We need a six-axis, floor-standing robot arm with a spindle head that lays thread. Our buyer supplies machine builders, who fit the arm into their own cells for fibre parts. A needle leads the thread round a ring of hooks, and later the same spindle trims the part with a cutter. Plan on 400 a year. I want the build cost under €30,000, without the cabinet.

It must carry 60 kg, head included, at 2,033 mm from the main axis to the wrist centre, and repeat within 0.1 mm. The base has to cover the full circle with no blind sector. We need at least 90 °/s on the three big axes and 200 °/s on the wrist. Keep it under 850 kg complete. The fixed base gets 750 × 900 mm of floor and M20 anchors. The tool flange is ISO 9409-1-100-6-M8. The spindle is the cells' standard one: ISO 30, 116 mm square, 14 kg, M6 threads in both sides. The needle must reach 350 mm below the flange's centre and dip 50 mm between hooks that stand 20 mm apart. The thread is up to 1.2 mm thick and pulls up to 50 N.

The builders have their own cabinet with 400 V servo drives, and it reads all positions over one RS-485 line. They change hoses and spindle cable to suit each job, so that must work without opening the arm. Nothing may drop when the power fails. If a program overruns the base, shoulder, elbow or wrist bend, the arm must stop mechanically against full drive torque. Expect fibre dust and coolant mist, indoors, two shifts a day.

# The design

**What the brief asks of the joints**

The worst pose is the arm stretched level. With my estimates of the link masses, the shoulder (A2) then holds up to about 3,300 N m and the elbow (A3) up to about 1,050 N m. Raising the arm at A2's peak torque tips the base with about 7,800 + (344 kg × 9.81 + 3,000 N to speed it up) × 0.35 m = 10,000 N m. At full reach, one arc minute of play moves the tool 0.6 mm, so play matters more than strength.

**Design decisions**

1. **Reach.** The shoulder stands 350 mm ahead of the main axis, the link arm is 850 mm long, and the arm is 820 mm long with a 145 mm rise. That gives 350 + 850 + √(820² + 145²) = 2,033 mm.

2. **A one-sided link arm.** A forked link would need a second bearing at each joint, where the motors stand. One side is enough: the arm's offset loads the link sideways with about 226 kg × 9.81 × 0.265 m = 590 N m, little beside the 3,300 N m at A2. The cables run inside the link, from one hub recess to the other.

3. **No counterbalance at the shoulder.** A spring or gas cylinder would relieve the motor but adds cost and service. Instead A2 has a 33 N m motor: 33 × 201 × 0.85 = 5,600 N m, or 4,800 at the current that its cable carries, against 3,300. Its 32 N m brake holds 32 × 201 = 6,400 N m.

4. **Cycloidal reducers on all six axes.** They have little play and bring their own main bearings. A1 and A2 share one size, and the wrist uses one size three times, which helps the cost.

| Axis | Need | Rated / peak, N m | Motor speed at top speed |
|---|---|---|---|
| A1 | about 1,000 kg m² (estimate); 0.3 s to full speed at peak | 2,970 / 7,800 | 128 °/s: 4,290 rpm |
| A2 | 3,300 N m | 4,800 / 7,800 | 102 °/s: 3,420 rpm |
| A3 | 1,050 N m | 2,360 / 5,600 | 128 °/s: 3,430 rpm |
| A4 | 60 kg at the spindle's axis, wrist bent square: 589 N × 0.26 m = 153 N m | 330 / 700 | 260 °/s: 2,560 rpm |
| A5 | the same 153 N m | 320 / 700 | 245 °/s: 2,450 rpm |
| A6 | load up to 300 / 589 = 0.51 m off its axis | 300 / 700 | 322 °/s: 3,170 rpm |

5. **Wrist motors behind the elbow.** Three motors weigh 23 kg. At the wrist they would add 23 × 9.81 × 0.82 m = 185 N m to A3. On the arm's rear wall they take off about 75 N m instead. The price is a drive train: two concentric tubes and a 12 mm shaft run forward, then mitre gears and two belts in the fork reach the last two axes. The bare 12 mm shaft would whirl near 2,600 rpm over its 750 mm, close to its 2,450 rpm, so a sintered bush steadies it at mid-span.

6. **Iron below, aluminium above.** Base and column stand on or turn near the main axis, where mass costs little, so they are cast iron. Link arm, arm, fork and swivel housing are A356-T6; in iron they would weigh 2.7 times as much, all of it on A2.

7. **Stops that allow more than a turn.** A1 covers ±185°, so a fixed block would cut the circle. A dog on the column throws a lever from one buffer to the other. A2 and A3 meet 50 mm polyurethane buffers. At A2's peak torque, with the arm's weight behind it, the pin takes (7,800 + 3,000) / 0.207 m = 52 kN, 68 mm from its seat. That is about 560 MPa in its 40 mm shank, of about 650 at yield. A5 meets two domed buffers on the gear room's lid.

8. **A slim needle in the spindle.** It tapers from 31 to 6 mm, and 50 mm above its tip it is 14.3 mm thick. Needle and shank are separate, so that a drill reaches along both. Ceramic eyelets of 1.6 mm bore guide the thread.

9. **Two separate cable systems.** The robot's own set rolls in a loop between pedestal and drum, then runs up inside the link and crosses through the arm. Hoses and spindle cable run outside in holders and clips, where the builder can change them. A spring retractor takes up their slack. One board on the column reads six resolvers and sends the result over a four-core cable, in place of 48 cores to the cabinet. Inside the robot, A2's motor cable carries about 18 A without pause, against the motor's 21 A, and those of A1 and A3 carry about 14 A, against 16 A. At the motors' full current they would overheat, so the controller limits the continuous current to what they carry. A2 then gives 5,600 × 18 / 21 = 4,800 N m, A1 3,400 × 14 / 16 = 2,970 N m and A3 2,700 × 14 / 16 = 2,360 N m.

**Making 400 a year within the cost**

- Base frame and column: sand cast iron, with 4 mm of stock on most machined faces. Milling these hollow shapes from solid would waste most of the metal.
- Link arm, arm, fork, swivel housing: sand cast A356 over cores, T6, then milled. Belt cover, gear room lid and connector box: the same alloy, sand cast. Die-casting tools would not pay at this volume.
- Tubes and shafts: sawn from tube or ground bar, with milled key seats.
- Wrist housing, flange, adapter, pins, needle: turned.
- Drum, brackets, deck plates, stop lever and dog: laser cut, then rolled, folded or drilled. The cable tray is spun.
- Bought: reducers, motors, mitre gears, belts, bearings, seals, buffers, spindle, retractor, conduit holders.

**Building it from the base up**

1. With the column sole up, fit the A1 reducer, tray and stop dog. Screw the base frame to the reducer through its open pedestal.
2. Turn it over; fit stop lever, A1 motor, A2 reducer, stop pin and A2 motor.
3. Fit the link arm, then the arm with its reducer, then the A3 motor.
4. Fit outer tube, wrist housing, A4 reducer, fork, inner shaft and cross shafts.
5. Slide the swivel housing in with both its reducers; fit belts, cover and tool flange.
6. Fit the rear pulleys, belts and motors. The two belted motors slide 3 mm each way to tension their belts.
7. Add head and hose holders, lay the cables, close boxes and drum, fill and zero.

In service, the wrist belts lie behind one cover, the buffers of A2, A3 and A5 unscrew, and gauges on the joints give the zero positions again.

**Check against the brief**

- 60 kg at 2,033 mm: drive torques suffice in the level pose; the reducer bearings' tipping rating is to be confirmed with their supplier.
- Full circle: met, 370°.
- Speeds: met for each axis alone; the slowest are 102 °/s on A2 and 245 °/s on A5. The wrist drives are coupled, but all three at top speed take A6's motor only to 3,250 of its 3,300 rpm.
- Repeat within 0.1 mm: to be tested; it allows 0.1 / 0.6 = 0.17 arc minutes of scatter between returns at A1 or A2, which the reducers' supplier must confirm.
- Under 850 kg: the budget is 695 kg, but the links add up to an estimated 768 kg. Both are below the limit, one by under a tenth: to be summed from the model, then weighed.
- Floor space: met, about 663 × 789 mm with the sockets, before plugs. It takes eight M20 anchors.
- Flange and spindle: met. Trimming: a cutter fits the same taper; its forces on the arm are to be worked out.
- Needle: met, 415 mm down, with 2.8 mm of room on each side between hooks. The eyelets pass 1.2 mm thread; laying it at 50 N is to be tested.
- One RS-485 line: met. Hoses changed from outside: met.
- No drop without power: A2's brake holds 1.9 times its load; the other brakes are to be tested; A3's needs 1,050 / 161 = 6.5 N m, A4's and A5's 2.6. The spindle's grip on its tool without air is to be confirmed.
- Mechanical stops: to be tested at full torque. A hit at full speed costs a pin and a buffer; whether they still stop the arm has to be worked out. A5's 20 mm buffers take 700 / 0.099 = 7.1 kN, or 23 MPa, and must grow unless their maker allows it.
- Dust and mist: lip seals, O-rings and gaskets are in place; to be tested. The belt cover still lacks a gasket. Life at two shifts a day is open until reducers, belts and cables are calculated.
- Cost: not costed; quotes must show it under €30,000. Sand castings, shared reducers and motors, and no counterbalance serve it.

Still open:

- The hoses bend tightly at the ends of A2, A3 and A4, so programs should not cycle there until the loops are lengthened.
- The hoses also limit the sum of A4 and A6; the buyer must say if that suits the jobs.
- The small bearing behind the A5 pinion may be overloaded in a crash; calculate its thrust there.
- A fast hit at A3's rear end may bend the hose bracket, which must be moved or stiffened.

design.py (build123d, millimetres) builds the pieces and their assembly, and ends with product, the parts list, where each made piece names the folder of its shop programs. Its other words: bodies: what moves as one, the first standing still; joins: how the copies of a body hold; joints: a tree, each at 0 in the pose drawn; stops: copies that meet at the end of a range; couples: gears, screws, belts and cables; followers: pushed along until they touch; springs: their two ends; order: each copy with the way it comes from, and how far; show: about six seconds of the product at work; stands: false if it is held, hung or bolted down; mounted: what a wall, door or bench holds; yearly: how many are made in a year; spec: the ratings, loads, sizes and flows of such a product; drives: what moves each axis; tools: tool points with their payload; harnesses: wires and cables with their ends, holds and runs, cut to length; tolerances: datums, sizes and fits that matter, by piece. Part 1 of 5:

FILE: design.py
"""Six-axis floor robot, 60 kg at 2,033 mm, with a spindle head, thread needle and dress pack."""
import math
from bisect import bisect
from collections import defaultdict, namedtuple
from contextlib import contextmanager
from functools import cache
from itertools import accumulate

from build123d import *


# ---- Axes
SHOULDER_X, SHOULDER_Z = 350, 815
LINK_LENGTH = 850
ARM_RISE, ARM_LENGTH = 145, 820
FLANGE_X = 170
# Angles count from the link arm upright and the arm level, wrist straight
POSE = {"A1": -43.5, "A2": -14.5, "A3": 28, "A4": -76.5, "A5": -45.5, "A6": 71}
LIMITS = {"A1": (-185, 185), "A2": (-45, 125), "A3": (-210, 68), "A4": (-350, 350), "A5": (-119, 119), "A6": (-350, 350)}

# ---- Shop sizes
DRAFT = math.tan(math.radians(2))
STOCK = 4  # on the machined faces of castings
# Fits, on diameter
PRESS, IRON_PRESS, SHRINK = 0.05, 0.03, 0.08  # tight: ground pins and cartridges in light alloy, the ground pin in iron, and the turned centring plug
JOURNAL, RING_FIT = 0.01, 0.02  # tight: k5 in a bearing's inner ring, N6 round its outer ring
# Keys, dowels and shaft seals are tight by their own tolerance, and drawn at their nominal size
SLIP, SNUG = 0.06, 0.03  # loose: spigots, and hubs and seats that are keyed or bonded
DOWEL_ZONE = 0.02  # position of the holes for a pair of round dowels in the small milled pieces; both are reamed in one set-up
LEAD_IN, REAM_STOCK, DRILL_POINT = 0.5, 0.3, 0.3
SEAT_LEAD, RING_LEAD, LEAD_SLOPE = 0.8, 2, math.tan(math.radians(30))  # how deep the lead-ins of milled seats are, and of those that a 3 mm O-ring enters
PITCH = {3: 0.5, 4: 0.7, 5: 0.8, 6: 1, 8: 1.25, 10: 1.5, 12: 1.75, 16: 2}
CLEAR = {3: 3.4, 4: 4.5, 5: 5.5, 6: 6.6, 8: 9, 10: 11, 12: 13.5, 16: 17.5, 20: 22}
HEAD = {3: (5.5, 2.5), 4: (7, 3), 5: (8.5, 4), 6: (10, 5), 8: (13, 6), 10: (16, 8), 12: (18, 10), 16: (24, 14)}  # ISO 4762: head, key
WASHER, WASHER_M8, HARD_WASHER = (5.3, 10, 1), (8.4, 16, 1.6), (8.4, 15, 1.6)  # ISO 7089 M5 and M8, ISO 7092 M8: bore, outside, thickness
CIRCLIPS = {25: (23.9, 1.3, (3, 4.4)), 35: (33, 1.6, (3.9, 5.6))}  # DIN 471: the groove's diameter and width, and the heights of the ring's back and lugs
LOCK_WASHERS = {4: (4.3, 8, 0.5), 6: (6.4, 11, 0.7), 8: (8.4, 15, 0.8)}  # DIN 6798 A
KEY, KEY_SEAT, SHORT_KEY, LONG_KEY = 4, 2.5, 10, 16  # DIN 6885 A 4 x 4; the thin-walled tubes carry the same torque as the 12 mm shafts, and take the same key
UP, DOWN, FRONT, BACK, LEFT, RIGHT = (0, 0, 1), (0, 0, -1), (1, 0, 0), (-1, 0, 0), (0, 1, 0), (0, -1, 0)
CENTRE = [(0, 0)]


def face(out, x=0, y=0, z=0):
    """The plane of a face through (x, y, z) that looks toward out."""
    return Plane((x, y, z), x_dir=LEFT if out[0] else FRONT, z_dir=out)


def polar(r, angle):
    return r * math.cos(math.radians(angle)), r * math.sin(math.radians(angle))


def circle(d, count, first=0):
    return [polar(d / 2, first + k * 360 / count) for k in range(count)]


def grid(xs, ys):
    return [(x, y) for x in xs for y in ys]


# Machined features. They run from stock above their face to depth below it; cored is the width that is open beforehand, and lead the depth of a seat's lead-in.
Pocket = namedtuple("Pocket", "name side w h r depth stock cored lead", defaults=(0, 0, 0))
Holes = namedtuple("Holes", "name side at d depth kind stock fine", defaults=("drill", 0, 0))  # kind: drill, blind, tap, tap through, thread, ream, ream blind, dowel, counterbore, notch
PLUG_D, PLUG_PITCH, PLUG_LENGTH = 10, 1, 8  # DIN 906 and DIN 908


def pitch(holes):
    return holes.fine or PITCH.get(holes.d, 0)


def ports(name, side, at, depth):
    """Tapped for oil and grease plugs."""
    return Holes(name, side, at, PLUG_D, depth, "tap through", fine=PLUG_PITCH)


def seat(name, side, d, depth, stock=0, cored=0, lead=0):
    return Pocket(name, side, d, d, d / 2, depth, stock, cored, lead)


# Zeroing: a gauge on one link guides the probe's pin along its x, into a conical notch on the other link while the axis stands at 0
GAUGE_NOSE, GAUGE_RISE, GAUGE_GAP, GAUGE_SCREWS, NOTCH_D = 13, 8, 2, grid((0,), (-19, 19)), 5


def gauge_taps(at, toward, up, depth=10, kind="tap"):
    return Holes("zeroing gauge screws", Plane(at, x_dir=toward, z_dir=up), GAUGE_SCREWS, 5, depth, kind)


def notch(side):
    return Holes("zero notch", side, CENTRE, 2, 3, "notch")


def radial(r, angle, z):
    """The face that looks outward from the z axis."""
    return Plane((*polar(r, angle), z), x_dir=UP, z_dir=(*polar(1, angle), 0))


# ---- Bought drives. A reducer's z runs from the face of its case toward its output; a motor's from its flange along the shaft.
Reducer = namedtuple("Reducer", "flange thick body bolt_circle bolts length pin_circle throw disc module pinion wheel motor_face notch drains")
SHOULDER_GEAR = Reducer(390, 18, 325, 358, 36, 100, 274, 2.2, 20, 1.75, 14, 70, 90, 142, (-40,))
ELBOW_GEAR = Reducer(326, 18, 276, 300, 24, 85, 228, 2, 14, 1.5, 16, 64, 85, 240, ())
A2_CASE_TURN = -90  # brings the notch up to the link arm, and the drain down
RING_PINS, RING_PIN_D, SPIGOT, CRANK_D, CAM_D = 40, 10, 20, 30, 52
OUTPUT_D, OUTPUT_RECESS, OUTPUT_PLATE = 256, 4, 22
OUTPUT_M10 = [polar(116, 60 + group + step) for group in (0, 120, 240) for step in (-35, -21, -7, 7, 21, 35)]
OUTPUT_M16 = [polar(88, 60 + group + step) for group in (0, 120, 240) for step in (-11, 11)]
OUTPUT_DOWEL, DIAMOND_PIN, DIAMOND_SHANK = [polar(112, 0)], (10, 24), 12
PRESSURE_RING = (253, 140, 5)  # spreads the carrier screws' preload on the light alloy
PINION_HUB, PINION_SEAL, DRIVE_WALL = 45, 62, 38

CYCLO_D, CYCLO_FLANGE, CYCLO_BODY, CYCLO_SPIGOT, CYCLO_LENGTH, CYCLO_OUTPUT = 156, 20, 134, 4, 50, 118
CYCLO_BOLTS = circle(146, 16, 11.25)
CYCLO_TAPS = circle(90, 12, 15)
CYCLO_PINS, CYCLO_PIN_CIRCLE, CYCLO_PIN_D, CYCLO_THROW, CYCLO_SHAFT, CYCLO_CAM = 60, 118, 3.5, 0.7, 44, 58
CYCLO_POSTS, CYCLO_POST_D = circle(86, 8), 12

Socket = namedtuple("Socket", "thread insert depth barrel length neck rise mouth")
M23, M40 = Socket(23, 17, 12, 27, 44, 24, 24, 30), Socket(40, 32, 16, 44, 66, 36, 34, 42)
# tail: a round cover over brake and resolver; power: the power socket, which stands ahead of the resolver's M23; relief: how far from the rear the flutes are widened, for a driver's body
Motor = namedtuple("Motor", "flange plate body flute length pilot bolt_circle screw stator rotor journal bearing sockets tail power relief", defaults=(0, M23, 0))
MAIN_MOTOR = Motor(190, 16, 178, 65, 255, 180, 215, 12, 150, 90, 35, (72, 17), (-165, -230))
SHOULDER_MOTOR = MAIN_MOTOR._replace(body=186, length=285, stator=168, rotor=106, sockets=(-190, -258), power=M40, relief=30)  # A2 has no counterbalance, so its motor bears the arm's whole weight
ELBOW_MOTOR = Motor(142, 14, 138, 48, 215, 130, 165, 10, 128, 82, 35, (72, 17), (-100, -136), 98)
WRIST_MOTOR = Motor(126, 12, 122, 34.5, 180, 110, 130, 8, 100, 58, 25, (52, 15), (-95, -155))
MOTOR_SHAFT, MOTOR_SHAFT_LENGTH, DRIVER_R = 32, 58, 30


def gauge_r(gear):
    return gear.body / 2 + GAUGE_GAP + GAUGE_NOSE


def drive_cuts(name, side, gear, stock, thread=20):
    """Face, spigot, seal seat and bolt ring for a main reducer's case."""
    return [seat(f"{name} case face", side, gear.flange + 8, 0, stock, gear.body - 20),
            seat(f"{name} spigot", side, gear.body, SPIGOT + 0.5, 0, gear.body - 2 * STOCK - 4, RING_LEAD),
            seat(f"{name} seal seat", side.offset(-SPIGOT - 2), PINION_SEAL, 9, 0, 40, SEAT_LEAD),
            seat(f"{name} pinion bore", side.offset(-SPIGOT - 11), 52, 9, 0, 40),
            Holes(f"{name} case screws", side, circle(gear.bolt_circle, gear.bolts, 180 / gear.bolts), 10, thread, "tap")]


def motor_cuts(name, side, motor, stock, cored, shift=(0, 0), spare=14):
    """shift draws the pilot out to a slot; the face is longer than the flange by spare."""
    return [Pocket(f"{name} motor face", side, motor.flange + spare, motor.flange + 14, 26, 0, stock, cored * 0.7),
            Pocket(f"{name} motor pilot", side, *[motor.pilot + 2 * s for s in shift], motor.pilot / 2, 6, 0, cored, SEAT_LEAD * (not any(shift))),
            Holes(f"{name} motor screws", side, circle(motor.bolt_circle, 4, 45), motor.screw, 2 * motor.screw, "tap")]


def output_cuts(name, side, stock):
    """Recess and screw holes for a main reducer's carrier; side is the face that it bears on."""
    return [seat(f"{name} carrier recess", side.offset(OUTPUT_RECESS), OUTPUT_D, OUTPUT_RECESS, lead=SEAT_LEAD),
            Holes(f"{name} M10 holes", side, [(x, -y) for x, y in OUTPUT_M10], CLEAR[10], OUTPUT_PLATE + stock + 2),
            Holes(f"{name} M16 holes", side, [(x, -y) for x, y in OUTPUT_M16], CLEAR[16], OUTPUT_PLATE + stock + 2),
            Holes(f"{name} dowel", side, OUTPUT_DOWEL, DIAMOND_PIN[0], DIAMOND_SHANK, "dowel")]


# ---- Base
FOOT, FOOT_HEIGHT, FOOT_TAIL, TAIL_WIDTH = 660, 40, 440, 300
COLUMN_Z = 490
SOLE_RELIEF = (520, 7)
PEDESTAL_TOP, PEDESTAL_D, PEDESTAL_WALL = COLUMN_Z - SHOULDER_GEAR.length, 360, 18
ANCHORS = grid((-295, 295), (-215, 215)) + grid((-215, 215), (-295, 295))
DRUM_R, DRUM_SHEET, DRUM_TOP, DRUM_GAP, RIM_HEIGHT, RIM_WIDTH = 278, 2, 478, 0.5, 28, 18
LINER, LINER_Z = 5, (152, 422)  # the cable loop glides on this lining, and not on the steel
DRUM_SCREWS, DRUM_SCREW_Z, STRAP_Z, STRAP_SCREW, DRUM_SEAM = (-70, 0, 70), 55, 445, 5, 0
DRUM_NOTCH = (62, 91, 150)  # from, to (degrees), top: the cable set's way in
BOX_BACK, BOX_WIDTH, BOX_TOP, BOX_DEPTH, BOX_WALL, BOX_FOOT = -425, 240, 365, 105, 13, 12
BOX_SCREWS = grid((BOX_BACK + 20, BOX_BACK + BOX_DEPTH - 20), (-135, 135))
MOTOR_SOCKET, DATA_SOCKET, EARTH_STUD, BOX_OUTLET = (-108, -36), (-30, -10), (-50, 80), (-108, -48)  # up and to the right of the box's middle
BASE_EARTH = Holes("earth screw", face(UP, -300, -170, FOOT_HEIGHT), CENTRE, 6, 10, "tap")
# A1 turns more than once round, so its stop trails: the dog on the column throws a lever over from one buffer to the other
A1_STOP, DOG_ANGLE, STOP_PAD, STOP_PAD_WIDTH = 185, 5, 168, 248
LEVER_R, LEVER_Z, LEVER_LENGTH, LEVER_WIDTH, LEVER_LEAN, STOP_PLATE = 174, 280, 148, 32, 22, 25
LEVER_PIVOT, BUFFER_PIN, RING_BUFFER, RING_BUFFER_AT, PIN_FLOOR, PIVOT_FLOOR = 20, (25, 80), (50, 28), 109, 122, 140
DOG_R, DOG_FOOT, DOG_FINGER = 167, (100, 16), (40, 28, 63)  # the foot's width and height; the finger's root, tip and reach
STOP_SIDE = radial(0, A1_STOP, LEVER_Z)
RING_BUFFERS = [tuple(Vector(RING_BUFFER_AT, side * (LEVER_WIDTH + RING_BUFFER[0]) / 2).rotate(Axis.Z, side * LEVER_LEAN))[:2] for side in (-1, 1)]
STOP_SEATS = [Holes("stop pin seats", STOP_SIDE.offset(LEVER_R), at, d, LEVER_R - floor + 2, "ream blind") for at, d, floor in ((CENTRE, LEVER_PIVOT, PIVOT_FLOOR), (RING_BUFFERS, BUFFER_PIN[0], PIN_FLOOR))]
A1_GAUGE = gauge_taps((*polar(gauge_r(SHOULDER_GEAR), -SHOULDER_GEAR.notch), PEDESTAL_TOP + OUTPUT_RECESS), polar(-1, -SHOULDER_GEAR.notch), UP)
TRUNK_D, HOSE_D, BUNDLE_D, CLIP_WALL, CLIP_TAB = 51, 43, 23, 3, 36
LOOP_R, BASE_CLIP, BASE_CLIP_R = 228, 133, 196
BASE_CUTS = [
    Pocket("sole", face(DOWN, (FOOT / 2 - FOOT_TAIL) / 2), FOOT / 2 + FOOT_TAIL + 30, FOOT + 30, 45, 0, STOCK, 230),
    seat("pedestal top", face(UP, z=PEDESTAL_TOP + OUTPUT_RECESS), PEDESTAL_D + 70, 0, STOCK),
    *output_cuts("A1", face(UP, z=PEDESTAL_TOP), 0),
    *[seat("anchor face", face(UP, *at, FOOT_HEIGHT), 40, 2) for at in ANCHORS],
    Holes("box screws", face(UP, z=FOOT_HEIGHT), BOX_SCREWS, 8, 16, "tap"),
    Holes("clip screw", face(UP, z=FOOT_HEIGHT), [polar(BASE_CLIP_R, BASE_CLIP)], 6, 14, "tap"), BASE_EARTH, A1_GAUGE]
FOOT_HOLES = [Holes("anchor holes", face(UP, z=FOOT_HEIGHT), ANCHORS, CLEAR[20], FOOT_HEIGHT), Holes("locating pins", face(UP, z=FOOT_HEIGHT), [(0, -303), (0, 303)], 20, FOOT_HEIGHT, "ream")]
BASE_FIXING = Holes("fixture screws", face(UP, z=FOOT_HEIGHT), circle(480, 8, 22.5), CLEAR[6], FOOT_HEIGHT + STOCK)

# ---- Rotating column: rows are z, x from, x to, y from, y to, fullness
COLUMN_PARTING, COLUMN_WALL = -30, 13
COLUMN_ROWS = [(*row, COLUMN_PARTING) for row in (
    (COLUMN_Z - STOCK, -216, 216, -216, 216, 2), (525, -212, 222, -210, 210, 2.05), (570, -200, 262, -188, 182, 2.5), (625, -178, 345, -168, 148, 3.2),
    (690, -125, 440, -155, 130, 4), (770, -5, 460, -142, 121, 4.5), (860, 130, 450, -128, 117, 4.5), (935, 245, 420, -90, 108, 4))]
BARREL_D, BARREL_FACE, BARREL_END, BARREL_WALL, MOTOR_BOSS, MOTOR_BOSS_BORE, SWEEP_D = 394, -60, 128, 15, 240, 168, 484
A1_SIDE, A2_SIDE = face(DOWN, z=COLUMN_Z), face(RIGHT, SHOULDER_X, BARREL_FACE, SHOULDER_Z)
LIFT_PADS, LIFT_HOLES, LIFT_Y = (-78, 66), (612, 668), 216
STOP_R, A2_STOP = 220, 176
STOP_D, STOP_SHANK, STOP_DEPTH, LONG_STOP, SHORT_STOP = 42, 40, 61, 92, 58
A2_STOP_DEPTH, A2_STOP_BOSS = 91, (116, 110)  # the A2 pin's seat, and the diameter and length of the boss round it
A2_STOP_SIDE = Plane(A2_SIDE.location * Rot(0, 0, A2_STOP) * Pos(STOP_R, 0))
STOP_COLLAR, STOP_COLLAR_STEP = 68, 28  # how far that boss stands out in the right cheek, and under the buffer blocks' screws
MOTOR_BAY, MOTOR_BAY_WIDTH = (-256, 99), 208  # the A1 motor's room: x from and to
HOLDER_RISE, HOLDER_HOLES, HOLDER_FOOT, CONDUIT_D = 42, 52, 12, 48
COLUMN_HOLDER = (400, 60, 614)
TRAY_R, TRAY_SHEET, TRAY_LIP, TRAY_BORE, TRAY_BEND = 338, 3, 22, 392, 9
TRAY_SCREWS = [polar(204, a) for a in (0, 70, 110, 180, -110, -70)]
TRAY_SLOT = (244, 150, 202, 57)  # radius, from, to, width
TRAY_CLIPS = [(LOOP_R, 122, -1), (268, 222, 1), (272, 272, 1)]  # radius, angle, below or on top
COLUMN_CUTS = [
    seat("foot", A1_SIDE, 450, 0, 2 * STOCK + 1, SHOULDER_GEAR.body - 20),
    *drive_cuts("A1", A1_SIDE, SHOULDER_GEAR, 0)[1:],
    Holes("tray screws", A1_SIDE, TRAY_SCREWS, 6, 12, "tap"),
    Pocket("holder pad", face(DOWN, *COLUMN_HOLDER), 136, 56, 10, 0, 2 * STOCK),
    Holes("holder screws", face(DOWN, *COLUMN_HOLDER), grid((-HOLDER_HOLES, HOLDER_HOLES), (0,)), 8, 12, "tap"),
    *drive_cuts("A2", A2_SIDE, SHOULDER_GEAR, STOCK),
    Holes("stop pin seat", A2_SIDE, [polar(STOP_R, A2_STOP)], STOP_SHANK, A2_STOP_DEPTH, "ream blind"),
    *motor_cuts("A1", face(UP, z=COLUMN_Z + SHOULDER_GEAR.motor_face), MAIN_MOTOR, STOCK, 160, spare=4),
    *motor_cuts("A2", face(LEFT, SHOULDER_X, BARREL_FACE + SHOULDER_GEAR.motor_face, SHOULDER_Z), SHOULDER_MOTOR, STOCK, 160),
    Pocket("lifting pads", face(RIGHT, sum(LIFT_PADS) / 2, -LIFT_Y, sum(LIFT_HOLES) / 2), 240, 140, 26, 0, STOCK),
    Holes("fork pocket screws", face(RIGHT, y=-LIFT_Y), grid(LIFT_PADS, LIFT_HOLES), 16, 24, "tap"),
    Pocket("converter box pads", face(LEFT, sum(LIFT_PADS) / 2, LIFT_Y, sum(LIFT_HOLES) / 2), 240, 140, 26, 0, STOCK),
    Holes("converter box screws", face(LEFT, y=LIFT_Y), grid(LIFT_PADS, [-z for z in LIFT_HOLES]), 6, 14, "tap")]
OIL_HOLES = [ports("oil plugs", side.offset(-DRIVE_WALL).reverse(), at, DRIVE_WALL - SPIGOT - 2)
             for side, at in ((A1_SIDE, [polar(136, a) for a in (145, 180, 215)]), (A2_SIDE, circle(272, 4, 45)))]
COLUMN_FIXING = Holes("fixture screws", A1_SIDE.offset(-SPIGOT - 2), circle(MAIN_MOTOR.bolt_circle, 4, 45), CLEAR[8], SHOULDER_GEAR.motor_face - SPIGOT + 2)
FIXING_PORTS = ports("fixture hole plugs", COLUMN_FIXING.side, COLUMN_FIXING.at, 11)
COLUMN_EARTH = Holes("earth screw", face(UP, -168, -20, COLUMN_Z + DRIVE_WALL), CENTRE, 6, 10, "tap")

# ---- Resolver converter box
RDC_SIZE, RDC_FLOOR, RDC_LID = (220, 150, 50), 5, 2
RDC_MOUNTS = grid([x - sum(LIFT_PADS) / 2 for x in LIFT_PADS], [z - sum(LIFT_HOLES) / 2 for z in LIFT_HOLES])
RDC_LID_SCREWS = grid((-103, 103), (-68, 68))
RDC_WALL, RDC_BOSS, RDC_GASKET, RDC_GAP, RDC_COLLAR = 4, 12, 3, 2, 7  # the lid stops on four collars, and squeezes the foam by a third
BOARD_SIZE, BOARD_HOLES, BOARD_RISE = (128, 100, 1.6), grid((-40, 58), (-44, 0, 44)), 10
BOARD_PLUGS, PLUG_HEIGHT = {"J1": (0, 6), "J2": (-28, 12), "J3": (28, 12)}, 20.5  # y, and the bore of its grommet


# ---- Link arm: rows are z, y from, y to, half width, fullness
def hub_rows(z, r, way, y_axis, y_tip):
    """Rows that round a hub off from its axis to its tip, while its outer face slopes in."""
    return [(z + way * polar(r, a)[1], y_axis + (y_tip - y_axis) * polar(1, a)[1], -164, polar(r, a)[0], 5) for a in (0, 20, 40, 56, 70, 83)][::way]


LINK_FACE, LINK_WALL, RECESS_D, CABLE_Y, BUSH_HOLE = -160, 13, 258, -298, 60
LINK_WAYS = [Plane((0, CABLE_Y, z), x_dir=FRONT, z_dir=(0, *polar(1, angle))) for z, angle in ((140, -105), (LINK_LENGTH - 140, 105))]
LINK_SHANK = [(150, -358, -163, 154, 4), (300, -363, -156, 141, 3.6), (455, -367, -166, 128, 3.5), (610, -367, -172, 121, 3.5), (715, -360, -170, 129, 3.8)]
LINK_ROWS = [(z, y0, y1, -half, half, n, 0) for z, y0, y1, half, n in hub_rows(0, 160, -1, -305, -238) + LINK_SHANK + hub_rows(LINK_LENGTH, 152, 1, -312, -250)]
LINK_PAD_Y, LINK_PADS = -388, (252, 672)
BLOCK, BLOCK_FRONT, BLOCK_SCREW, BLOCK_HOLES, BLOCK_DOWELS = (46, 52, 52), 20, 12, grid((7,), (-15, 15)), grid((-12,), (-14, 14))  # the screws stand at the buffer's end, which a hit lifts
BUFFER_D, BUFFER_LENGTH, BUFFER_THREAD, BUFFER_STUD, BUFFER_Z = 50, 35, 10, 25, 28
A2_BLOCKS, A2_BLOCK_R = [(-37.5, -1), (109.5, 1)], 208  # angle, and the way round that its buffer looks
A2_LUG = (64, 68)  # thickness and width of the lug under each of them
A3_BLOCKS, A3_BLOCK_R = [(2.5, -1), (35.5, 1)], 196
LINK_RIM = face(LEFT, y=LINK_FACE + OUTPUT_RECESS)
LINK_GAUGES = [gauge_taps((x, LINK_RIM.origin.Y, hub + z), (-x, 0, -z), LEFT)
               for hub, gear, turn in ((0, SHOULDER_GEAR, A2_CASE_TURN), (LINK_LENGTH, ELBOW_GEAR, 0)) for x, z in [polar(gauge_r(gear), gear.notch + turn)]]
LINK_EARTH = Holes("earth screw", face(RIGHT, 0, LINK_FACE - OUTPUT_PLATE, -20), CENTRE, 6, 10, "tap")


def block_place(r, angle, way):
    return Pos(*polar(r, angle)) * Rot(0, 0, angle + 90 * way)


def block_holes(places, holes=BLOCK_HOLES):
    return [tuple((place * Pos(*hole)).position)[:2] for place in places for hole in holes]


LINK_BLOCKS = [block_place(A2_BLOCK_R, -angle, -way) for angle, way in A2_BLOCKS]
ARM_BLOCKS = [block_place(A3_BLOCK_R, angle, way) for angle, way in A3_BLOCKS]
LINK_CUTS = [
    seat("shoulder rim", LINK_RIM, 510, 0, 3 * STOCK),
    seat("elbow rim", face(LEFT, 0, LINK_FACE + OUTPUT_RECESS, LINK_LENGTH - 40), 400, 0, 2 * STOCK),
    *[cut for name, z in (("A2", 0), ("A3", LINK_LENGTH)) for cut in (
        *output_cuts(name, face(LEFT, 0, LINK_FACE, z), STOCK), seat(f"{name} screw face", face(RIGHT, 0, LINK_FACE - OUTPUT_PLATE, z), PRESSURE_RING[0] + 2, 0, STOCK + 0.5))],
    Holes("buffer block screws", LINK_RIM, block_holes(LINK_BLOCKS), BLOCK_SCREW, 21, "tap"),
    Holes("buffer block dowels", LINK_RIM, block_holes(LINK_BLOCKS, BLOCK_DOWELS), 10, 14, "dowel"), *LINK_GAUGES,
    seat("stop pin seat", Plane(LINK_RIM.location * Pos(0, A3_BLOCK_R - LINK_LENGTH)), STOP_SHANK, STOP_DEPTH, lead=SEAT_LEAD),
    *[cut for z in LINK_PADS for cut in (Pocket("holder pad", face(RIGHT, 0, LINK_PAD_Y, z), 170, 70, 26, 0, 2 * STOCK),
                                         Holes("holder screws", face(RIGHT, 0, LINK_PAD_Y, z), grid((-HOLDER_HOLES, HOLDER_HOLES), (0,)), 8, 16, "tap"))]]

# ---- Arm: rows are x, z from, z to, half width, fullness
ARM_REAR, ARM_NOSE, ARM_WALL, ARM_SIDE, ARM_TOP = -245, 410, 11, -88, 248
ARM_ROWS = [(x, z0, z1, -half, half, n, 0) for x, z0, z1, half, n in (
    (ARM_REAR - STOCK, -72, 228, 82, 5), (-170, -92, 233, 84, 4), (-85, -138, 235, 85, 3.3), (0, -158, 235, 85, 3.1), (80, -138, 235, 85, 3), (170, -76, 235, 85, 3),
    (255, -4, 235, 85, 2.9), (320, 46, 235, 87, 2.5), (375, 54, 236, 90, 2.1), (ARM_NOSE + STOCK, 54, 236, 91, 2))]
BULGE_ROWS = [(ARM_REAR - STOCK, 66, 224, -216, 60, 7, 0), (-195, 68, 222, -216, 60, 7, 0), (-150, 74, 216, -190, 60, 6, 0), (-118, 95, 200, -70, 50, 4, 0)]
BULGE_ROOM = [(-176, 126, 112, 98), (-156, 118, 96, 96), (-138, 96, 48, 76)]  # x, y, width and height
BELT_CASE, BULKHEAD = (-223, -172), -152
MOTOR_PITCH, MOTOR_SHIFT = 140, 3  # a belted motor slides in its slots: in to take the belt, and out to tension it
MOTOR_SHIFTS = {"A4": (0, MOTOR_SHIFT), "A5": (0, 0), "A6": (MOTOR_SHIFT, 0)}
WRIST_MOTORS = {"A4": (0, ARM_RISE - MOTOR_PITCH), "A5": (0, ARM_RISE), "A6": (MOTOR_PITCH, ARM_RISE)}  # y, z
A3_SIDE = face(RIGHT, y=LINK_FACE + ELBOW_GEAR.length)
A3_MOTOR_SIDE = face(LEFT, y=LINK_FACE + ELBOW_GEAR.length + ELBOW_GEAR.motor_face)
NOSE = face(FRONT, ARM_NOSE, 0, ARM_RISE)
NOSE_SCREWS, NOSE_BORE = circle(104, 8, 22.5), 80
ARM_CABLE, SIDE_CAP, SIDE_CAP_D = (242, 62), (-197, 150), 44
LOAD_RIBS = (-170, 190)
LOAD_PADS = grid(LOAD_RIBS, (-50, 50))
BRACKET_PAD, BRACKET_HOLES = (362, ARM_SIDE - 6, 124), grid((0,), (-24, 24))
CLIP_PAD, DATUM_Y = face(LEFT, 0, 124, 178), 213
TUBE_BEARING, KEEPERS = face(BACK, BELT_CASE[1] + 1, 0, ARM_RISE), circle(73, 3)  # three washers keep the 6007 against its shoulder
ARM_CUTS = [
    *drive_cuts("A3", A3_SIDE, ELBOW_GEAR, 17, thread=30),
    Pocket("buffer pad", face(RIGHT, 186, ARM_SIDE, 60), 150, 220, 26, 0, STOCK),
    Holes("buffer block dowels", face(RIGHT, y=ARM_SIDE), block_holes(ARM_BLOCKS, BLOCK_DOWELS), 10, 14, "dowel"),
    seat("side cap face", face(RIGHT, SIDE_CAP[0], -80, SIDE_CAP[1]), 58, 0, 6),
    seat("side cap bore", face(RIGHT, SIDE_CAP[0], -80, SIDE_CAP[1]), SIDE_CAP_D, 30),
    Pocket("bracket pad", face(RIGHT, *BRACKET_PAD), 70, 110, 26, 0, STOCK),
    Holes("bracket screws", face(RIGHT, *BRACKET_PAD), BRACKET_HOLES, 8, 14, "tap"),
    *motor_cuts("A3", A3_MOTOR_SIDE, ELBOW_MOTOR, STOCK, 60),
    Pocket("datum flat", face(LEFT, -210, DATUM_Y, ARM_RISE), 100, 160, 41, 0, 5),
    Holes("clip screw", CLIP_PAD, CENTRE, 6, 12, "tap"),
    seat("nose", NOSE, 200, 0, 2 * STOCK, 60),
    seat("nose bore", NOSE, NOSE_BORE, 30, 0, NOSE_BORE - 12),
    Holes("wrist screws", NOSE, NOSE_SCREWS, 8, 18, "tap"),
    Pocket("rear face", face(BACK, ARM_REAR, 66, 78), 340, 340, 41, 0, 2 * STOCK + 1),
    *[cut for name, (y, z) in WRIST_MOTORS.items() for cut in motor_cuts(name, face(BACK, ARM_REAR, y, z), WRIST_MOTOR, 0, 96, MOTOR_SHIFTS[name])[1:]],
    seat("tube bearing face", TUBE_BEARING, 92, 0, 2, 44),
    seat("tube bearing seat", TUBE_BEARING, 62 - RING_FIT, 14, 0, 44, SEAT_LEAD),
    seat("tube way", face(BACK, BELT_CASE[1] + 15, 0, ARM_RISE), 55, 6, 0, 44),
    *[Pocket("load pad", face(out, x, -out[1], ARM_TOP + 16), 64, 32, 11, 0, 68, 24) for x in LOAD_RIBS for out in (LEFT, RIGHT)]]
A3_WELL, A3_OIL_WAYS = 216, circle(182, 4)  # the round well of the motor; the plugs in its floor fill and drain the reducer
A3_PORTS = [Holes("oil ways", A3_MOTOR_SIDE.offset(STOCK), A3_OIL_WAYS, PLUG_D - PLUG_PITCH, ELBOW_GEAR.motor_face + STOCK - SPIGOT - 2),
            ports("oil plugs", A3_MOTOR_SIDE.offset(STOCK), A3_OIL_WAYS, 11)]
ARM_EARTH = Holes("earth screw", face(LEFT, -215, DATUM_Y, 175), CENTRE, 6, 10, "tap")
ARM_HOLES = [Holes("load pad screws", face(UP, z=ARM_TOP), LOAD_PADS, 8, 18, "tap"), ARM_EARTH, Holes("keeper screws", TUBE_BEARING, KEEPERS, 5, 11, "tap"),
             Holes("buffer block screws", face(RIGHT, y=ARM_SIDE), block_holes(ARM_BLOCKS), BLOCK_SCREW, 21, "tap")]

# ---- Wrist, measured from its centre
FORK_REAR, CROSS_X, WINDOW_X = -320, -250, -141
A4_FACE = FORK_REAR + 3 - CYCLO_LENGTH
A5_FACE, A6_FACE = 60, 106
WRIST_D, WRIST_WEB = 176, 20
BELT_FACE, BELT_FLOOR, CHEEK_R, CHEEK_IN, CHEEK_RELIEF, BELT_ROOM = -82, -64, 54, -51, -59, 80
THIN_CHEEK, THIN_CHEEK_OUT, CAP_Y, COVER_HEIGHT = A5_FACE + CYCLO_LENGTH, 126, 88, 30
CHEEK_DOME = (82, 23, 3)  # the round cheek's radius, rise and fullness
FORK_ROWS = [(x, y0, y1, -half, half, n, 0) for x, y0, y1, half, n in (
    (FORK_REAR - STOCK, -81, 81, 81, 2), (-296, -84, 83, 78, 2.7), (-262, -86, 85, 75, 3.6), (-205, -86, 88, 73, 4), (-150, -86, 102, 73, 4.2), (-118, -85, 118, 73, 4.2), (-88, -70, 128, 74, 4.2),
    (-64, 10, 131, 77, 4), (-36, 68, 131, 80, 3.6),
    *[(x, 108 - rise, 108 + rise, half, CHEEK_DOME[2]) for half, x in (polar(CHEEK_DOME[0], a) for a in (0, 22, 42, 58, 72, 83))
      for rise in [CHEEK_DOME[1] * (1 - (x / CHEEK_DOME[0]) ** CHEEK_DOME[2]) ** (1 / CHEEK_DOME[2])]])]
THROAT_X, THROAT_SIDE = -92, 58
WINDOW = [(100, CHEEK_IN), (-50, CHEEK_IN), (-66, CHEEK_RELIEF), (WINDOW_X, CHEEK_RELIEF), (WINDOW_X, THROAT_SIDE), (THROAT_X - 18, THROAT_SIDE), (THROAT_X, THROAT_SIDE + 18), (THROAT_X, THIN_CHEEK), (100, THIN_CHEEK)]
WINDOW_R = 12
RIM_RELIEF, RIM_RELIEF_AT = (56, 24, 11), (-88, -52.5, 48)  # above and below in the belt cheek, so that the swivel housing's rim swings on into its buffers
GEAR_ROOM, GEAR_ROOM_END = (82, 106, 14), CROSS_X - 40
ROOM_LID, ROOM_LID_SCREWS = (92, 132, 6), grid((-27, 30), (-58, 58))  # its joint face, and the height of its screws' seats
# The lid fills the fork's throat: an arch clears the swivel housing, and a scoop at each end of A5's swing clears the A6 reducer
LID_HEIGHT, LID_PLAY, LID_ARCH, SCOOP_D, SCOOP_ANGLE = 44, 1.5, (170, 10, 22), CYCLO_D + 8, 120  # the arch's diameter, middle and crown
A5_BUFFERS, DOME_D, DOME_HEIGHT, DOME_SEAT = grid((0,), (-42, 42)), 20, 15, 8.5  # sunk in the scoops, where the swivel housing's rim meets them
ROOM_GASKET, ROOM_GAP = 1.5, 1  # the lid stops on four washers, and squeezes the foam by a third
FORK_SCREWS = [(x, y) for x, y in CYCLO_TAPS if abs(x) < 35]
CHEEK_SCREWS = [p for k, p in enumerate(CYCLO_TAPS) if k % 4 != 2]
COVER_SCREWS = [*grid((-215, -150, -85, -20), (-47, 47)), *[polar(47, a) for a in (-58, 0, 58)], (CROSS_X - 47, 0)]
CAP_D, CAP_BORE, CAP_SCREWS = 80, 50, circle(66, 3)
FORK_PLUGS, FORK_TOP = [(-245, -28), (-200, -10)], 71
# Along each gear shaft, from the point where the mitre pair's axes cross
CARTRIDGE_D, CARTRIDGE_IN, BEARING_IN, CARTRIDGE_OUT, SLEEVE_IN, PULLEY_WIDTH = 60, 32, 39, 63, 25, 20
SHIM, SMALL_SHIM = 1, 0.5  # laminated, and peeled to set each gear's mounting distance
SHAFT_D, SLEEVE_D, SLEEVE_BORE, TUBE_D, NEEDLE_OD, NEEDLE_SEAT, CARTRIDGE_BEARING = 12, 25, 15, 35, 16, 11, 8
NEEDLE_BORE = NEEDLE_OD - 0.03  # R6
Mitre = namedtuple("Mitre", "module teeth width bore front back hub land")
LARGE_MITRE, SMALL_MITRE = Mitre(2, 28, 10, SLEEVE_D, SLEEVE_IN, BEARING_IN, 34, 30), Mitre(1.5, 24, 7, SHAFT_D, 12, 23, 20, 17)
SMALL_SEAT = SMALL_MITRE.back + SMALL_SHIM
THRUST_BORE, THRUST_FLOOR = 21 - JOURNAL, SMALL_SEAT + 5  # a 6801 in the middle tube's end takes the A5 pinion's thrust
PULLEY_TEETH, BELT_PITCH, BELT_WIDTH = 40, 5, 15
PULLEY_R = PULLEY_TEETH * BELT_PITCH / (2 * math.pi) - 0.57
OUTER_PULLEY = CARTRIDGE_OUT + PULLEY_WIDTH + 1
# A roller on an eccentric hub bends each 710 wrist belt in, and takes up 1.8 more or less
ROLLER_D, ROLLER_AT, ROLLER_THROW, ROLLER_HUB, BELT_BACK = 32, (90, 15.5), 3, 24, 1.7
# Along the arm
A4_PULLEY_X, A6_PULLEY_X, MOTOR_BORE = -179, -200, 36
TUBE_HUB = TUBE_BEARING.origin.X - A4_PULLEY_X  # the A4 pulley's hub bears on the 6007
A4_TUBE = (A4_PULLEY_X - 10, ARM_LENGTH + A4_FACE + 25)
A6_TUBE = (A6_PULLEY_X - PULLEY_WIDTH, ARM_LENGTH + CROSS_X - SLEEVE_IN)
A5_SHAFT = (ARM_REAR - MOTOR_BORE + 5, ARM_LENGTH + CROSS_X - SMALL_MITRE.front)
# Keyed shafts: diameter, bore, from, to, (middle, length) of each key seat, (from, to) of its needle bearing seats, tapped ends, and where its circlip grooves start
Shaft = namedtuple("Shaft", "d bore start end keys needles taps grooves", defaults=((), (), ()))
SMALL_KEY_AT, LARGE_KEY_AT, INNER_KEY_AT, OUTER_KEY_AT = (18, SHORT_KEY), (32, SHORT_KEY), (CARTRIDGE_OUT + 10, LONG_KEY), (OUTER_PULLEY + 10, LONG_KEY)
CROSS_AT = ARM_LENGTH + CROSS_X
TUBE_END, SLEEVE_END, CROSS_END, PIVOT_END = CROSS_AT - A6_TUBE[0], CARTRIDGE_OUT + PULLEY_WIDTH, SMALL_SEAT + 15.5, -A5_FACE - 26
SHAFTS = {
    "Outer tube": Shaft(TUBE_D + JOURNAL, 27, *A4_TUBE, [(A4_TUBE[0] + 9, LONG_KEY), (A4_TUBE[1] - 12, LONG_KEY)], grooves=[TUBE_BEARING.origin.X + 14]),
    "Middle tube": Shaft(SLEEVE_D + JOURNAL, SLEEVE_BORE, SMALL_SEAT, TUBE_END, [(BEARING_IN - SHORT_KEY / 2, SHORT_KEY), (TUBE_END - 10, LONG_KEY)],
                         [(THRUST_FLOOR, THRUST_FLOOR + NEEDLE_SEAT), (TUBE_END - NEEDLE_SEAT, TUBE_END)], grooves=[CARTRIDGE_OUT]),
    "Inner shaft": Shaft(SHAFT_D, 0, SMALL_MITRE.front, CROSS_AT - A5_SHAFT[0], [SMALL_KEY_AT, (CROSS_AT - A5_SHAFT[0] - 14, LONG_KEY)]),
    "Cross shaft": Shaft(SHAFT_D, 0, -OUTER_PULLEY - PULLEY_WIDTH, CROSS_END, [SMALL_KEY_AT, (-OUTER_PULLEY - 10, LONG_KEY)], taps=[Holes("end screw", face(UP, z=CROSS_END), CENTRE, 5, 10, "tap")]),
    "Pivot shaft": Shaft(SHAFT_D, 0, PIVOT_END, OUTER_PULLEY + PULLEY_WIDTH, [(PIVOT_END + 17, LONG_KEY), OUTER_KEY_AT], taps=[Holes("end screw", face(DOWN, z=PIVOT_END), CENTRE, 4, 8, "tap")]),
    "Long motor stub": Shaft(SHAFT_D, 0, 4 - MOTOR_BORE, A4_PULLEY_X - ARM_REAR, [(18 - MOTOR_BORE, LONG_KEY), (A4_PULLEY_X - ARM_REAR - 10, LONG_KEY)]),
    "Short motor stub": Shaft(SHAFT_D, 0, 4 - MOTOR_BORE, A6_PULLEY_X - ARM_REAR, [(18 - MOTOR_BORE, LONG_KEY), (A6_PULLEY_X - ARM_REAR - 10, LONG_KEY)]),
    "Gear sleeve": Shaft(SLEEVE_D + JOURNAL, SLEEVE_BORE, SLEEVE_IN, SLEEVE_END, [LARGE_KEY_AT, INNER_KEY_AT], [(SLEEVE_IN, SLEEVE_END)])}
BELT_SIDE, CHEEK_SIDE, CAP_SIDE, FORK_BACK = face(RIGHT, y=BELT_FACE), face(LEFT, y=THIN_CHEEK_OUT), face(LEFT, CROSS_X, CAP_Y), face(BACK, FORK_REAR)
A5_GAUGE, A4_GAUGE_R = gauge_taps((-19, CHEEK_IN - 16, CHEEK_R - 1), LEFT, UP, 8), 82.5
FORK_NOTCH = notch(face(BACK, FORK_REAR, A4_GAUGE_R + GAUGE_RISE))

FORK_CUTS = [
    Pocket("cover face", face(RIGHT, CROSS_X / 2, BELT_FACE), 420, 150, 41, 0, 2 * STOCK),
    Pocket("belt room", face(RIGHT, CROSS_X / 2, BELT_FACE), BELT_ROOM - CROSS_X, BELT_ROOM, BELT_ROOM / 2, BELT_FLOOR - BELT_FACE),
    seat("journal bearing seat", face(RIGHT, y=BELT_FLOOR), 78 - RING_FIT, 14, lead=SEAT_LEAD),  # the 6812 floats, as the reducer locates A5
    seat("cross cartridge collar", face(RIGHT, CROSS_X, BELT_FLOOR), 74, 4 + SHIM),
    seat("cross cartridge seat", face(RIGHT, CROSS_X, BELT_FLOOR + 4 + SHIM), CARTRIDGE_D - PRESS, 21, lead=SEAT_LEAD),
    Holes("tensioner screws", face(RIGHT, CROSS_X, BELT_FLOOR), grid((ROLLER_AT[0] - ROLLER_THROW,), (-ROLLER_AT[1], ROLLER_AT[1])), 6, 12, "tap"),
    seat("cheek face", CHEEK_SIDE, 110, 0, 7),
    seat("centring plug seat", CHEEK_SIDE, CYCLO_SHAFT - SHRINK, 26, lead=SEAT_LEAD),
    Holes("cheek screws", CHEEK_SIDE, CHEEK_SCREWS, CLEAR[8], 28),
    seat("cap face", CAP_SIDE, CAP_D + 8, 0, 2 * STOCK),
    seat("cap bore", CAP_SIDE, CAP_BORE, 50, lead=SEAT_LEAD),
    Holes("cap screws", CAP_SIDE, CAP_SCREWS, 5, 12, "tap"),
    Holes("cover screws", BELT_SIDE, COVER_SCREWS, 5, 12, "tap"),
    seat("rear face", FORK_BACK, 204, 0, 2 * STOCK),
    seat("A4 carrier recess", FORK_BACK, CYCLO_OUTPUT, 3, lead=LEAD_IN),
    seat("rear cartridge collar", FORK_BACK.offset(-3), 68, 7 + SHIM),
    seat("rear cartridge seat", FORK_BACK.offset(-10 - SHIM), CARTRIDGE_D - PRESS, 22, lead=SEAT_LEAD),
    Holes("A4 carrier screws", FORK_BACK.offset(-3), FORK_SCREWS, CLEAR[8], 30),
    seat("A4 screw undercut", face(BACK, GEAR_ROOM_END), 105.6, 3, 0, CARTRIDGE_D),
    Holes("gear room lid screws", face(FRONT, WINDOW_X), ROOM_LID_SCREWS, 5, 11, "tap"),
    Pocket("zeroing gauge flat", A5_GAUGE.side, 54, 66, 11, 0, 2), A5_GAUGE,
    *[Pocket("rim relief", face(out, *RIM_RELIEF_AT[:2], out[2] * RIM_RELIEF_AT[2]), *RIM_RELIEF, 0, 22) for out in (UP, DOWN)],
    Holes("grease plug seats", face(UP, z=FORK_TOP), FORK_PLUGS, 18, 0, "counterbore", 5),
    ports("grease plugs", face(UP, z=FORK_TOP), FORK_PLUGS, 20)]
A5_SIDE, A6_SIDE, SWIVEL_TOP, SWIVEL_ROOM = face(LEFT, y=A5_FACE), face(FRONT, A6_FACE), CHEEK_IN + 2, 66
SWIVEL_D, SLEEVE_SEAT = 172, 2 * CYCLO_FLANGE
SWIVEL_PLUG = face(DOWN, 58, 15, -75)
A6_GAUGE = gauge_taps(SWIVEL_PLUG.origin, FRONT, DOWN)  # for fine zeroing, against a setting arm that is pinned to the flange; without it, A6 is set notch to notch
SWIVEL_NOTCH = notch(face(RIGHT, A5_GAUGE.side.origin.X, SWIVEL_TOP, A5_GAUGE.side.origin.Z + GAUGE_RISE))
SWIVEL_CUTS = [
    seat("A5 case face", A5_SIDE, SWIVEL_D + 4, 0, 20, 50),
    seat("A5 spigot", A5_SIDE, CYCLO_BODY, CYCLO_SPIGOT + 1, 0, 50, SEAT_LEAD),
    seat("gear room", A5_SIDE.offset(-5), SWIVEL_ROOM, A5_FACE + CARTRIDGE_IN - 6, 0, 50),
    Holes("A5 case screws", A5_SIDE, CYCLO_BOLTS, 5, 12, "tap"),
    seat("journal face", face(RIGHT, y=SWIVEL_TOP), 150, 0, 3 * STOCK, 44),
    seat("journal seat", face(RIGHT, y=SWIVEL_TOP), CARTRIDGE_D - SHRINK, 19, 0, 44, LEAD_IN),
    seat("A6 case face", A6_SIDE, CYCLO_D + 20, 0, 2 * STOCK),
    seat("A6 spigot", A6_SIDE, CYCLO_BODY, CYCLO_SPIGOT + 1, lead=SEAT_LEAD),
    seat("A6 hub room", A6_SIDE.offset(-5), 68, A6_FACE - CARTRIDGE_OUT - 2 + SHIM, 0, 44),
    seat("A6 cartridge seat", face(FRONT, CARTRIDGE_OUT - 3 - SHIM), CARTRIDGE_D - PRESS, 47, 0, 44, SEAT_LEAD),
    Holes("A6 case screws", A6_SIDE, CYCLO_BOLTS, 5, 12, "tap"),
    Pocket("zeroing gauge flat", SWIVEL_PLUG, 34, 60, 9, 0, 8),
    A6_GAUGE]
COVER_SEAT, COVER_BOSS, COVER_BOSS_X = 20, (46, 1.5), -95
COVER_CUTS = [
    Pocket("joint face", face(DOWN, CROSS_X / 2), 380, 130, 60, 0, 3),
    Holes("screw scallops", face(UP, z=COVER_SEAT), COVER_SCREWS, 16, 0, "counterbore", COVER_HEIGHT - COVER_SEAT),
    Holes("screw holes", face(UP, z=COVER_SEAT), COVER_SCREWS, CLEAR[5], COVER_SEAT)]
# Tool flange, ISO 9409-1-100-6-M8
FLANGE_D, FLANGE_CENTRE, FLANGE_THICK = 125, 63, FLANGE_X - A6_FACE - CYCLO_LENGTH
FLANGE_TAPS, FLANGE_PIN, FLANGE_SCREWS = circle(100, 6), [polar(50, 30)], CYCLO_TAPS[::2]

# ---- Head, measured from the flange
ADAPTER_D, ADAPTER_THICK, ADAPTER_TAPS, HEAD_PLATE, BACK_PLATE = 146, 16, grid((-45, 45), (-40, 40)), 12, 16
HEAD_DOWELS, SUNK_M8 = grid((0,), (-60, 60)), 8.5
SPINDLE, SPINDLE_BOTTOM, SPINDLE_TOP, SPINDLE_NOSE, HOLDER_END, NEEDLE_TIP = 116, -95, 185, -155, -192, -415
SPINDLE_X = ADAPTER_THICK + BACK_PLATE + SPINDLE / 2
PLATE_BOTTOM, PLATE_TOP, SIDE_PLATE = -82, 92, 124
HOLDER_PLATE_TOP, HEAD_HOLDER = 156, (44, 90)
BELL_R, BELL_ARC, BELL_WALL, BELL_RISE, BELL_TURN = 100, 46, 4, 66, 10  # the holder on the head has a bell mouth, which limits the conduit's bend
SIDE_HOLES, EDGE_HOLES = grid((-22, 30), (-36, 46)), (-66, 76)
NEEDLE_SHANK, NEEDLE_D, GUIDE_Z, GUIDE_D, GUIDE_RUN, GUIDE_R, GUIDE_BEND = 16, 31, -240, 4, 45, 130, 48
GUIDE_WALL = 1  # hard-drawn tube, which springs back from a knock

# ---- Dress pack, on the arm
DECK_SHEET, DECK_HALF, DECK_R = 10, 68, 10
DECK = ARM_TOP + DECK_SHEET
RETRACTOR_D, RETRACTOR_LENGTH, RETRACTOR_ROD, RETRACTOR_REACH, RETRACTOR_STROKE = 28, 835, 12, 115, 300  # length and reach count from its pivot
RETRACTOR_AT, RETRACTOR_RISE, RETRACTOR_ANGLE = (310, -138), 38, 45
PIVOT_FOOT, PIVOT_HEAD, PIVOT_SCREWS = (40, 20), 26, grid((0,), (-12, 12))
BAND_D, BAND_BORE, BAND_WIDTH, BAND_DROP, BAND_TURN = 76, 58, 22, 37, 66
MAST_PIVOT, TRUMPET_RISE, TRUMPET_ANGLE, TRUMPET_SWING = (-284, -84), 68, -44, 30
MAST_SHEET, MAST_WIDTH, MAST_BEND, MAST_HEIGHT = 6, 56, 8, 76
SPRING_D, SPRING_WIRE, SPRING_R, SPRING_ARC, SPRING_ROLL, SPRING_LIFT = 67, 4, 1100, 29, 18, 5
BRACKET_SHEET, BRACKET_WIDTH, BRACKET_FOOT, BRACKET_LEG, BRACKET_BENDS, BRACKET_HOLDER = 4, 128, 24, 138, (60, 60), 24
BALL_D, BALL_TILT = 66, 15  # the upper holder on the link arm clamps the conduit in a ball, tilted outward and forward
DECK_CLIP, MAST_CLIP = (100, 34), (-132, 50)
VALVES, VALVES_AT, VALVE_HOLES, VALVE_PITCH, VALVE_HEIGHT, FITTING = (92, 80, 16), (122, -20), grid((-40, 40), (0,)), 17, 20, (13, 16)
VALVE_PLACES = [(k - 1.5) * VALVE_PITCH for k in range(4)]


# ---- Modelling helpers
def section(x, y0, y1, z0, z1, n, mid, slope):
    """The outline across X at x, widest at height mid. n: 2 is an ellipse, 6 nearly square. Both halves lean in by slope, the draft."""
    y, half, edges = (y0 + y1) / 2, (y1 - y0) / 2, []
    for high in (z1 - mid, z0 - mid):
        lean = min(slope * abs(high), 0.6 * half)
        turns = [k * math.pi / 400 for k in range(401)]
        rise = [abs(math.sin(t)) ** (2 / n) if 0 < k < 400 else 0 for k, t in enumerate(turns)]
        fine = [Vector(x, y + (half - lean * r) * math.copysign(abs(math.cos(t)) ** (2 / n), math.cos(t)), mid + high * r) for t, r in zip(turns, rise)]
        run = [0, *accumulate((b - a).length for a, b in zip(fine, fine[1:]))]
        spots = [(bisect(run, s := run[-1] * k / 12) - 1, s) for k in range(1, 12)]
        points = [fine[0], *(fine[i] + (fine[i + 1] - fine[i]) * ((s - run[i]) / (run[i + 1] - run[i])) for i, s in spots), fine[-1]]
        ways = [Vector(0, -lean, way * high).normalized() * (run[-1] / 12) for way in (1, -1)]
        edges.append(Edge.make_spline(points, ways, parameters=list(range(13)), scale=False))
    return Wire(edges)


def even(rows):
    """Rows at even steps, on curves that pass through the given ones and never overshoot them."""
    steps = [math.hypot(b[0] - a[0], max(abs(v - u) for u, v in zip(a[1:5], b[1:5]))) for a, b in zip(rows, rows[1:])]
    rates = [[(v - u) / h for u, v in zip(a, b)] for a, b, h in zip(rows, rows[1:], steps)]
    slopes = [rates[0], *([2 * p * q / (p + q) if p * q > 0 else 0 for p, q in zip(a, b)] for a, b in zip(rates, rates[1:])), rates[-1]]
    out, count = [], min(max(round(sum(steps) / 25), 16), 40)
    for i in range(count):
        s, k = i * sum(steps) / (count - 1), 0
        while k < len(steps) - 1 and s > steps[k]:
            s, k = s - steps[k], k + 1
        t, h = s / steps[k], steps[k]
        out.append([(1 + 2 * t) * (1 - t) ** 2 * a + t * (1 - t) ** 2 * h * p + t * t * (3 - 2 * t) * b + t * t * (t - 1) * h * q
                    for a, b, p, q in zip(rows[k], rows[k + 1], slopes[k], slopes[k + 1])])
    return out


def neighbours(rows):
    return [(rows[max(k - 1, 0)], rows[min(k + 1, len(rows) - 1)]) for k in range(len(rows))]


def lofted(rows, at=Plane.XY, wall=0):
    """A smooth solid along X through rows (x, y0, y1, z0, z1, n, mid); with wall, the room inside it."""
    rows = even([(r[0], *(r[i] + wall * math.hypot(1, (b[i] - a[i]) / (b[0] - a[0])) * (1 if i % 2 else -1) for i in range(1, 5)), *r[5:]) for r, (a, b) in zip(rows, neighbours(rows))])
    steep = [min(math.hypot(1, max(abs(b[1] - a[1]), abs(b[2] - a[2])) / (b[0] - a[0])), 4) for a, b in neighbours(rows)]
    return Solid.make_loft([at * section(*r, DRAFT * s) for r, s in zip(rows, steep)])


def rod(side, d, z0, z1, at=(0, 0)):
    """A cylinder square to a face, from z0 to z1 above it."""
    return Solid.make_cylinder(d / 2, abs(z1 - z0)).moved(side.location * Pos(*at, min(z0, z1)))


def cone(side, d0, d1, z0, z1, at=(0, 0)):
    (z0, d0), (z1, d1) = sorted([(z0, d0), (z1, d1)])
    return Solid.make_cone(d0 / 2, d1 / 2, z1 - z0).moved(side.location * Pos(*at, z0))


def boss(side, d, root, top, at=(0, 0)):
    """A drafted boss that is d across at its top."""
    return cone(side, d + 2 * DRAFT * abs(top - root), d, root, top, at)


def outline(w, h, r):
    with BuildSketch() as sketch:
        if 2 * r < min(w, h):
            RectangleRounded(w, h, r) if r else Rectangle(w, h)
        else:
            Circle(r) if w == h else SlotOverall(max(w, h), 2 * r, rotation=0 if w > h else 90)
    return sketch.face()


def slab(side, w, h, r, z0, z1, at=(0, 0)):
    """A block with round corners, square to a face."""
    return Solid.extrude(outline(w, h, r), (0, 0, abs(z1 - z0))).moved(side.location * Pos(*at, min(z0, z1)))


def pad(side, w, h, r, root, top, at=(0, 0)):
    """A drafted pad that is w by h at its top."""
    grow = DRAFT * abs(top - root)
    rims = [outline(w + 2 * g, h + 2 * g, r + g).outer_wire().moved(side.location * Pos(*at, z)) for g, z in ((grow, root), (0, top))]
    return Solid.make_loft(rims, ruled=True)


def turned(profile, side=Plane.XY, round_off=()):
    """A solid of revolution from its (diameter, z) outline; round_off lists (corner's number, radius)."""
    with BuildPart() as part:
        with BuildSketch(Plane.XZ) as half:
            Polygon(*[(d / 2, z) for d, z in profile], align=None)
            for k, r in round_off:
                fillet(half.vertices().sort_by_distance((profile[k][0] / 2, profile[k][1], 0))[0], r)
        revolve(axis=Axis.Z)
    return part.solid() if side == Plane.XY else part.solid().moved(side.location)


def chamfered(profile, *corners, size=LEAD_IN):
    """The (diameter, z) outline with lead-ins on the corners of those numbers."""
    out = []
    for k, (d, z) in enumerate(profile):
        for d1, z1 in (profile[k - 1], profile[(k + 1) % len(profile)]) if k in corners else ():
            run = math.hypot((d1 - d) / 2, z1 - z)
            out.append((d + (d1 - d) * size / run, z + (z1 - z) * size / run))
        out += [(d, z)] * (k not in corners)
    return out


def drill_depth(holes):
    """How deep the drill's full diameter goes."""
    return holes.depth + {"tap": 3 * pitch(holes), "dowel": 1}.get(holes.kind, 0)


def cut(*tools):
    add(list(tools), mode=Mode.SUBTRACT)


def machine(features):
    """Takes pockets and holes out of the part that is being built."""
    pockets = [turned([(0, -f.depth), (f.w, -f.depth), (f.w, -f.lead), (f.w + 2 * f.lead * LEAD_SLOPE, 0), (0, 0)], f.side) if f.lead else slab(f.side, f.w, f.h, f.r, -f.depth, f.stock)
               for f in features if isinstance(f, Pocket)]
    holes = []
    for f in (f for f in features if isinstance(f, Holes)):
        core = f.d - (pitch(f) if f.kind == "tap" else REAM_STOCK)
        mouth = [(NOTCH_D, 0), (f.d, (f.d - NOTCH_D) / 2)] if f.kind == "notch" else [(f.d, f.stock)]
        run_out = [(core, -f.depth), (core, -drill_depth(f))] * (drill_depth(f) > f.depth)
        hole = turned([(0, f.stock), *mouth, (f.d, -f.depth), *run_out, (0, -drill_depth(f) - DRILL_POINT * f.d * f.kind.endswith(("blind", "notch")))][::-1])
        holes += [hole.moved(f.side.location * Pos(*p)) for p in f.at]
    if pockets + holes:
        cut(*pockets, *holes)


def finished(blank, features, *rooms):
    with BuildPart() as part:
        add(blank)
        for room in rooms:
            cut(room)
        machine(features)
    return part.part


XY = Plane.XY


# ---- Base
PEDESTAL_LEAN = 2 * DRAFT * (PEDESTAL_TOP - FOOT_HEIGHT)


@cache
def base_skin():
    top, rim = PEDESTAL_TOP + OUTPUT_RECESS + STOCK, FOOT_HEIGHT + RIM_HEIGHT
    with BuildPart() as base:
        add(pad(XY, FOOT, FOOT, 70, -STOCK, FOOT_HEIGHT))
        add(pad(XY, 200, TAIL_WIDTH, 25, -STOCK, FOOT_HEIGHT, (100 - FOOT_TAIL, 0)))
        add(turned([(0, 0), (PEDESTAL_D + 30, 0), (PEDESTAL_D + 30, FOOT_HEIGHT), (PEDESTAL_D, FOOT_HEIGHT), (PEDESTAL_D - PEDESTAL_LEAN, top), (0, top)], round_off=[(3, 6)]))
        add(turned([(2 * (DRUM_R - RIM_WIDTH), FOOT_HEIGHT), (2 * DRUM_R, FOOT_HEIGHT), (2 * DRUM_R - 1.1, rim), (2 * (DRUM_R - RIM_WIDTH) + 3, rim)]))
        add(pad(Plane(Rot(0, 0, A1_STOP)), 80, STOP_PAD_WIDTH, 14, FOOT_HEIGHT, top, (STOP_PAD - 40, 0)))
    return base.part


def base_room():
    inside, ceiling = PEDESTAL_D - 2 * PEDESTAL_WALL, PEDESTAL_TOP - OUTPUT_PLATE
    room = turned([(0, -20), (SOLE_RELIEF[0] + 2, -20), SOLE_RELIEF, (inside + 2, SOLE_RELIEF[1]), (inside - PEDESTAL_LEAN, ceiling), (0, ceiling)], round_off=[(2, 4), (3, 8), (4, 12)])
    screw_room = rod(XY, OUTPUT_D - 4, 0, PEDESTAL_TOP)
    return finished(room, [], *[rod(STOP_SIDE, f.d + 22, PIN_FLOOR - 18, STOP_PAD, p) - screw_room for f in STOP_SEATS for p in f.at])


DRUM_ANGLES = [DRUM_SEAM - 90, DRUM_SEAM + 90]  # the middles of the front and the rear half
RIM_TAPS = [Holes("drum screws", radial(DRUM_R, half + a, DRUM_SCREW_Z), CENTRE, 6, RIM_WIDTH, "tap through") for half in DRUM_ANGLES for a in DRUM_SCREWS]


def make_base_frame():
    return finished(base_skin(), [*BASE_CUTS, *FOOT_HOLES, *RIM_TAPS, *STOP_SEATS, BASE_FIXING], base_room())


LEVER_EYE = Holes("pivot", XY.offset(STOP_PLATE), CENTRE, LEVER_PIVOT + 0.5, STOP_PLATE)
STOP_PIVOT = chamfered([(0, PIVOT_FLOOR - LEVER_R), (LEVER_PIVOT - SNUG, PIVOT_FLOOR - LEVER_R), (LEVER_PIVOT - SNUG, STOP_PLATE + 0.5), (28, STOP_PLATE + 0.5), (28, STOP_PLATE + 5), (0, STOP_PLATE + 5)], 1, 4, size=1)


def make_trailing_stop():
    return finished(slab(XY, LEVER_LENGTH + LEVER_WIDTH, LEVER_WIDTH, LEVER_WIDTH / 2, 0, STOP_PLATE, (LEVER_LENGTH / 2, 0)), [LEVER_EYE])


def make_stop_pivot():
    return turned(STOP_PIVOT)


# The dog hangs under two of the A1 case's screws, and the head of the screw between them keys it. Its x is up, and its z outward.
DOG_OUTLINE = [(-x, side * y / 2) for side in (1, -1) for x, y in [(0, DOG_FOOT[0]), DOG_FOOT[::-1], (DOG_FOOT[1], DOG_FINGER[0]), (DOG_FINGER[2], DOG_FINGER[1])][::side]]
DOG_SCREW_R, DOG_SCREW_Y = polar(SHOULDER_GEAR.bolt_circle / 2, 360 / SHOULDER_GEAR.bolts)
DOG_CUTS = [Holes("screws", face(FRONT), grid((-DOG_SCREW_Y, DOG_SCREW_Y), (DOG_SCREW_R - DOG_R,)), CLEAR[10], DOG_FOOT[1]),
            Holes("key hole", face(FRONT), [(0, SHOULDER_GEAR.bolt_circle / 2 - DOG_R)], HEAD[10][0] + 0.3, 10.5, "blind")]


def make_stop_dog():
    with BuildPart() as dog:
        with BuildSketch():
            Polygon(*DOG_OUTLINE, align=None)
        extrude(amount=STOP_PLATE)
        machine(DOG_CUTS)
    return dog.part


def shell(r, thick, z0, z1, first, last):
    """Rolled sheet between two angles."""
    with BuildPart() as part:
        with BuildSketch(Plane.XZ.rotated((0, 0, first))):
            Polygon((r, z0), (r + thick, z0), (r + thick, z1), (r, z1), align=None)
        revolve(axis=Axis.Z, revolution_arc=last - first)
    return part.part
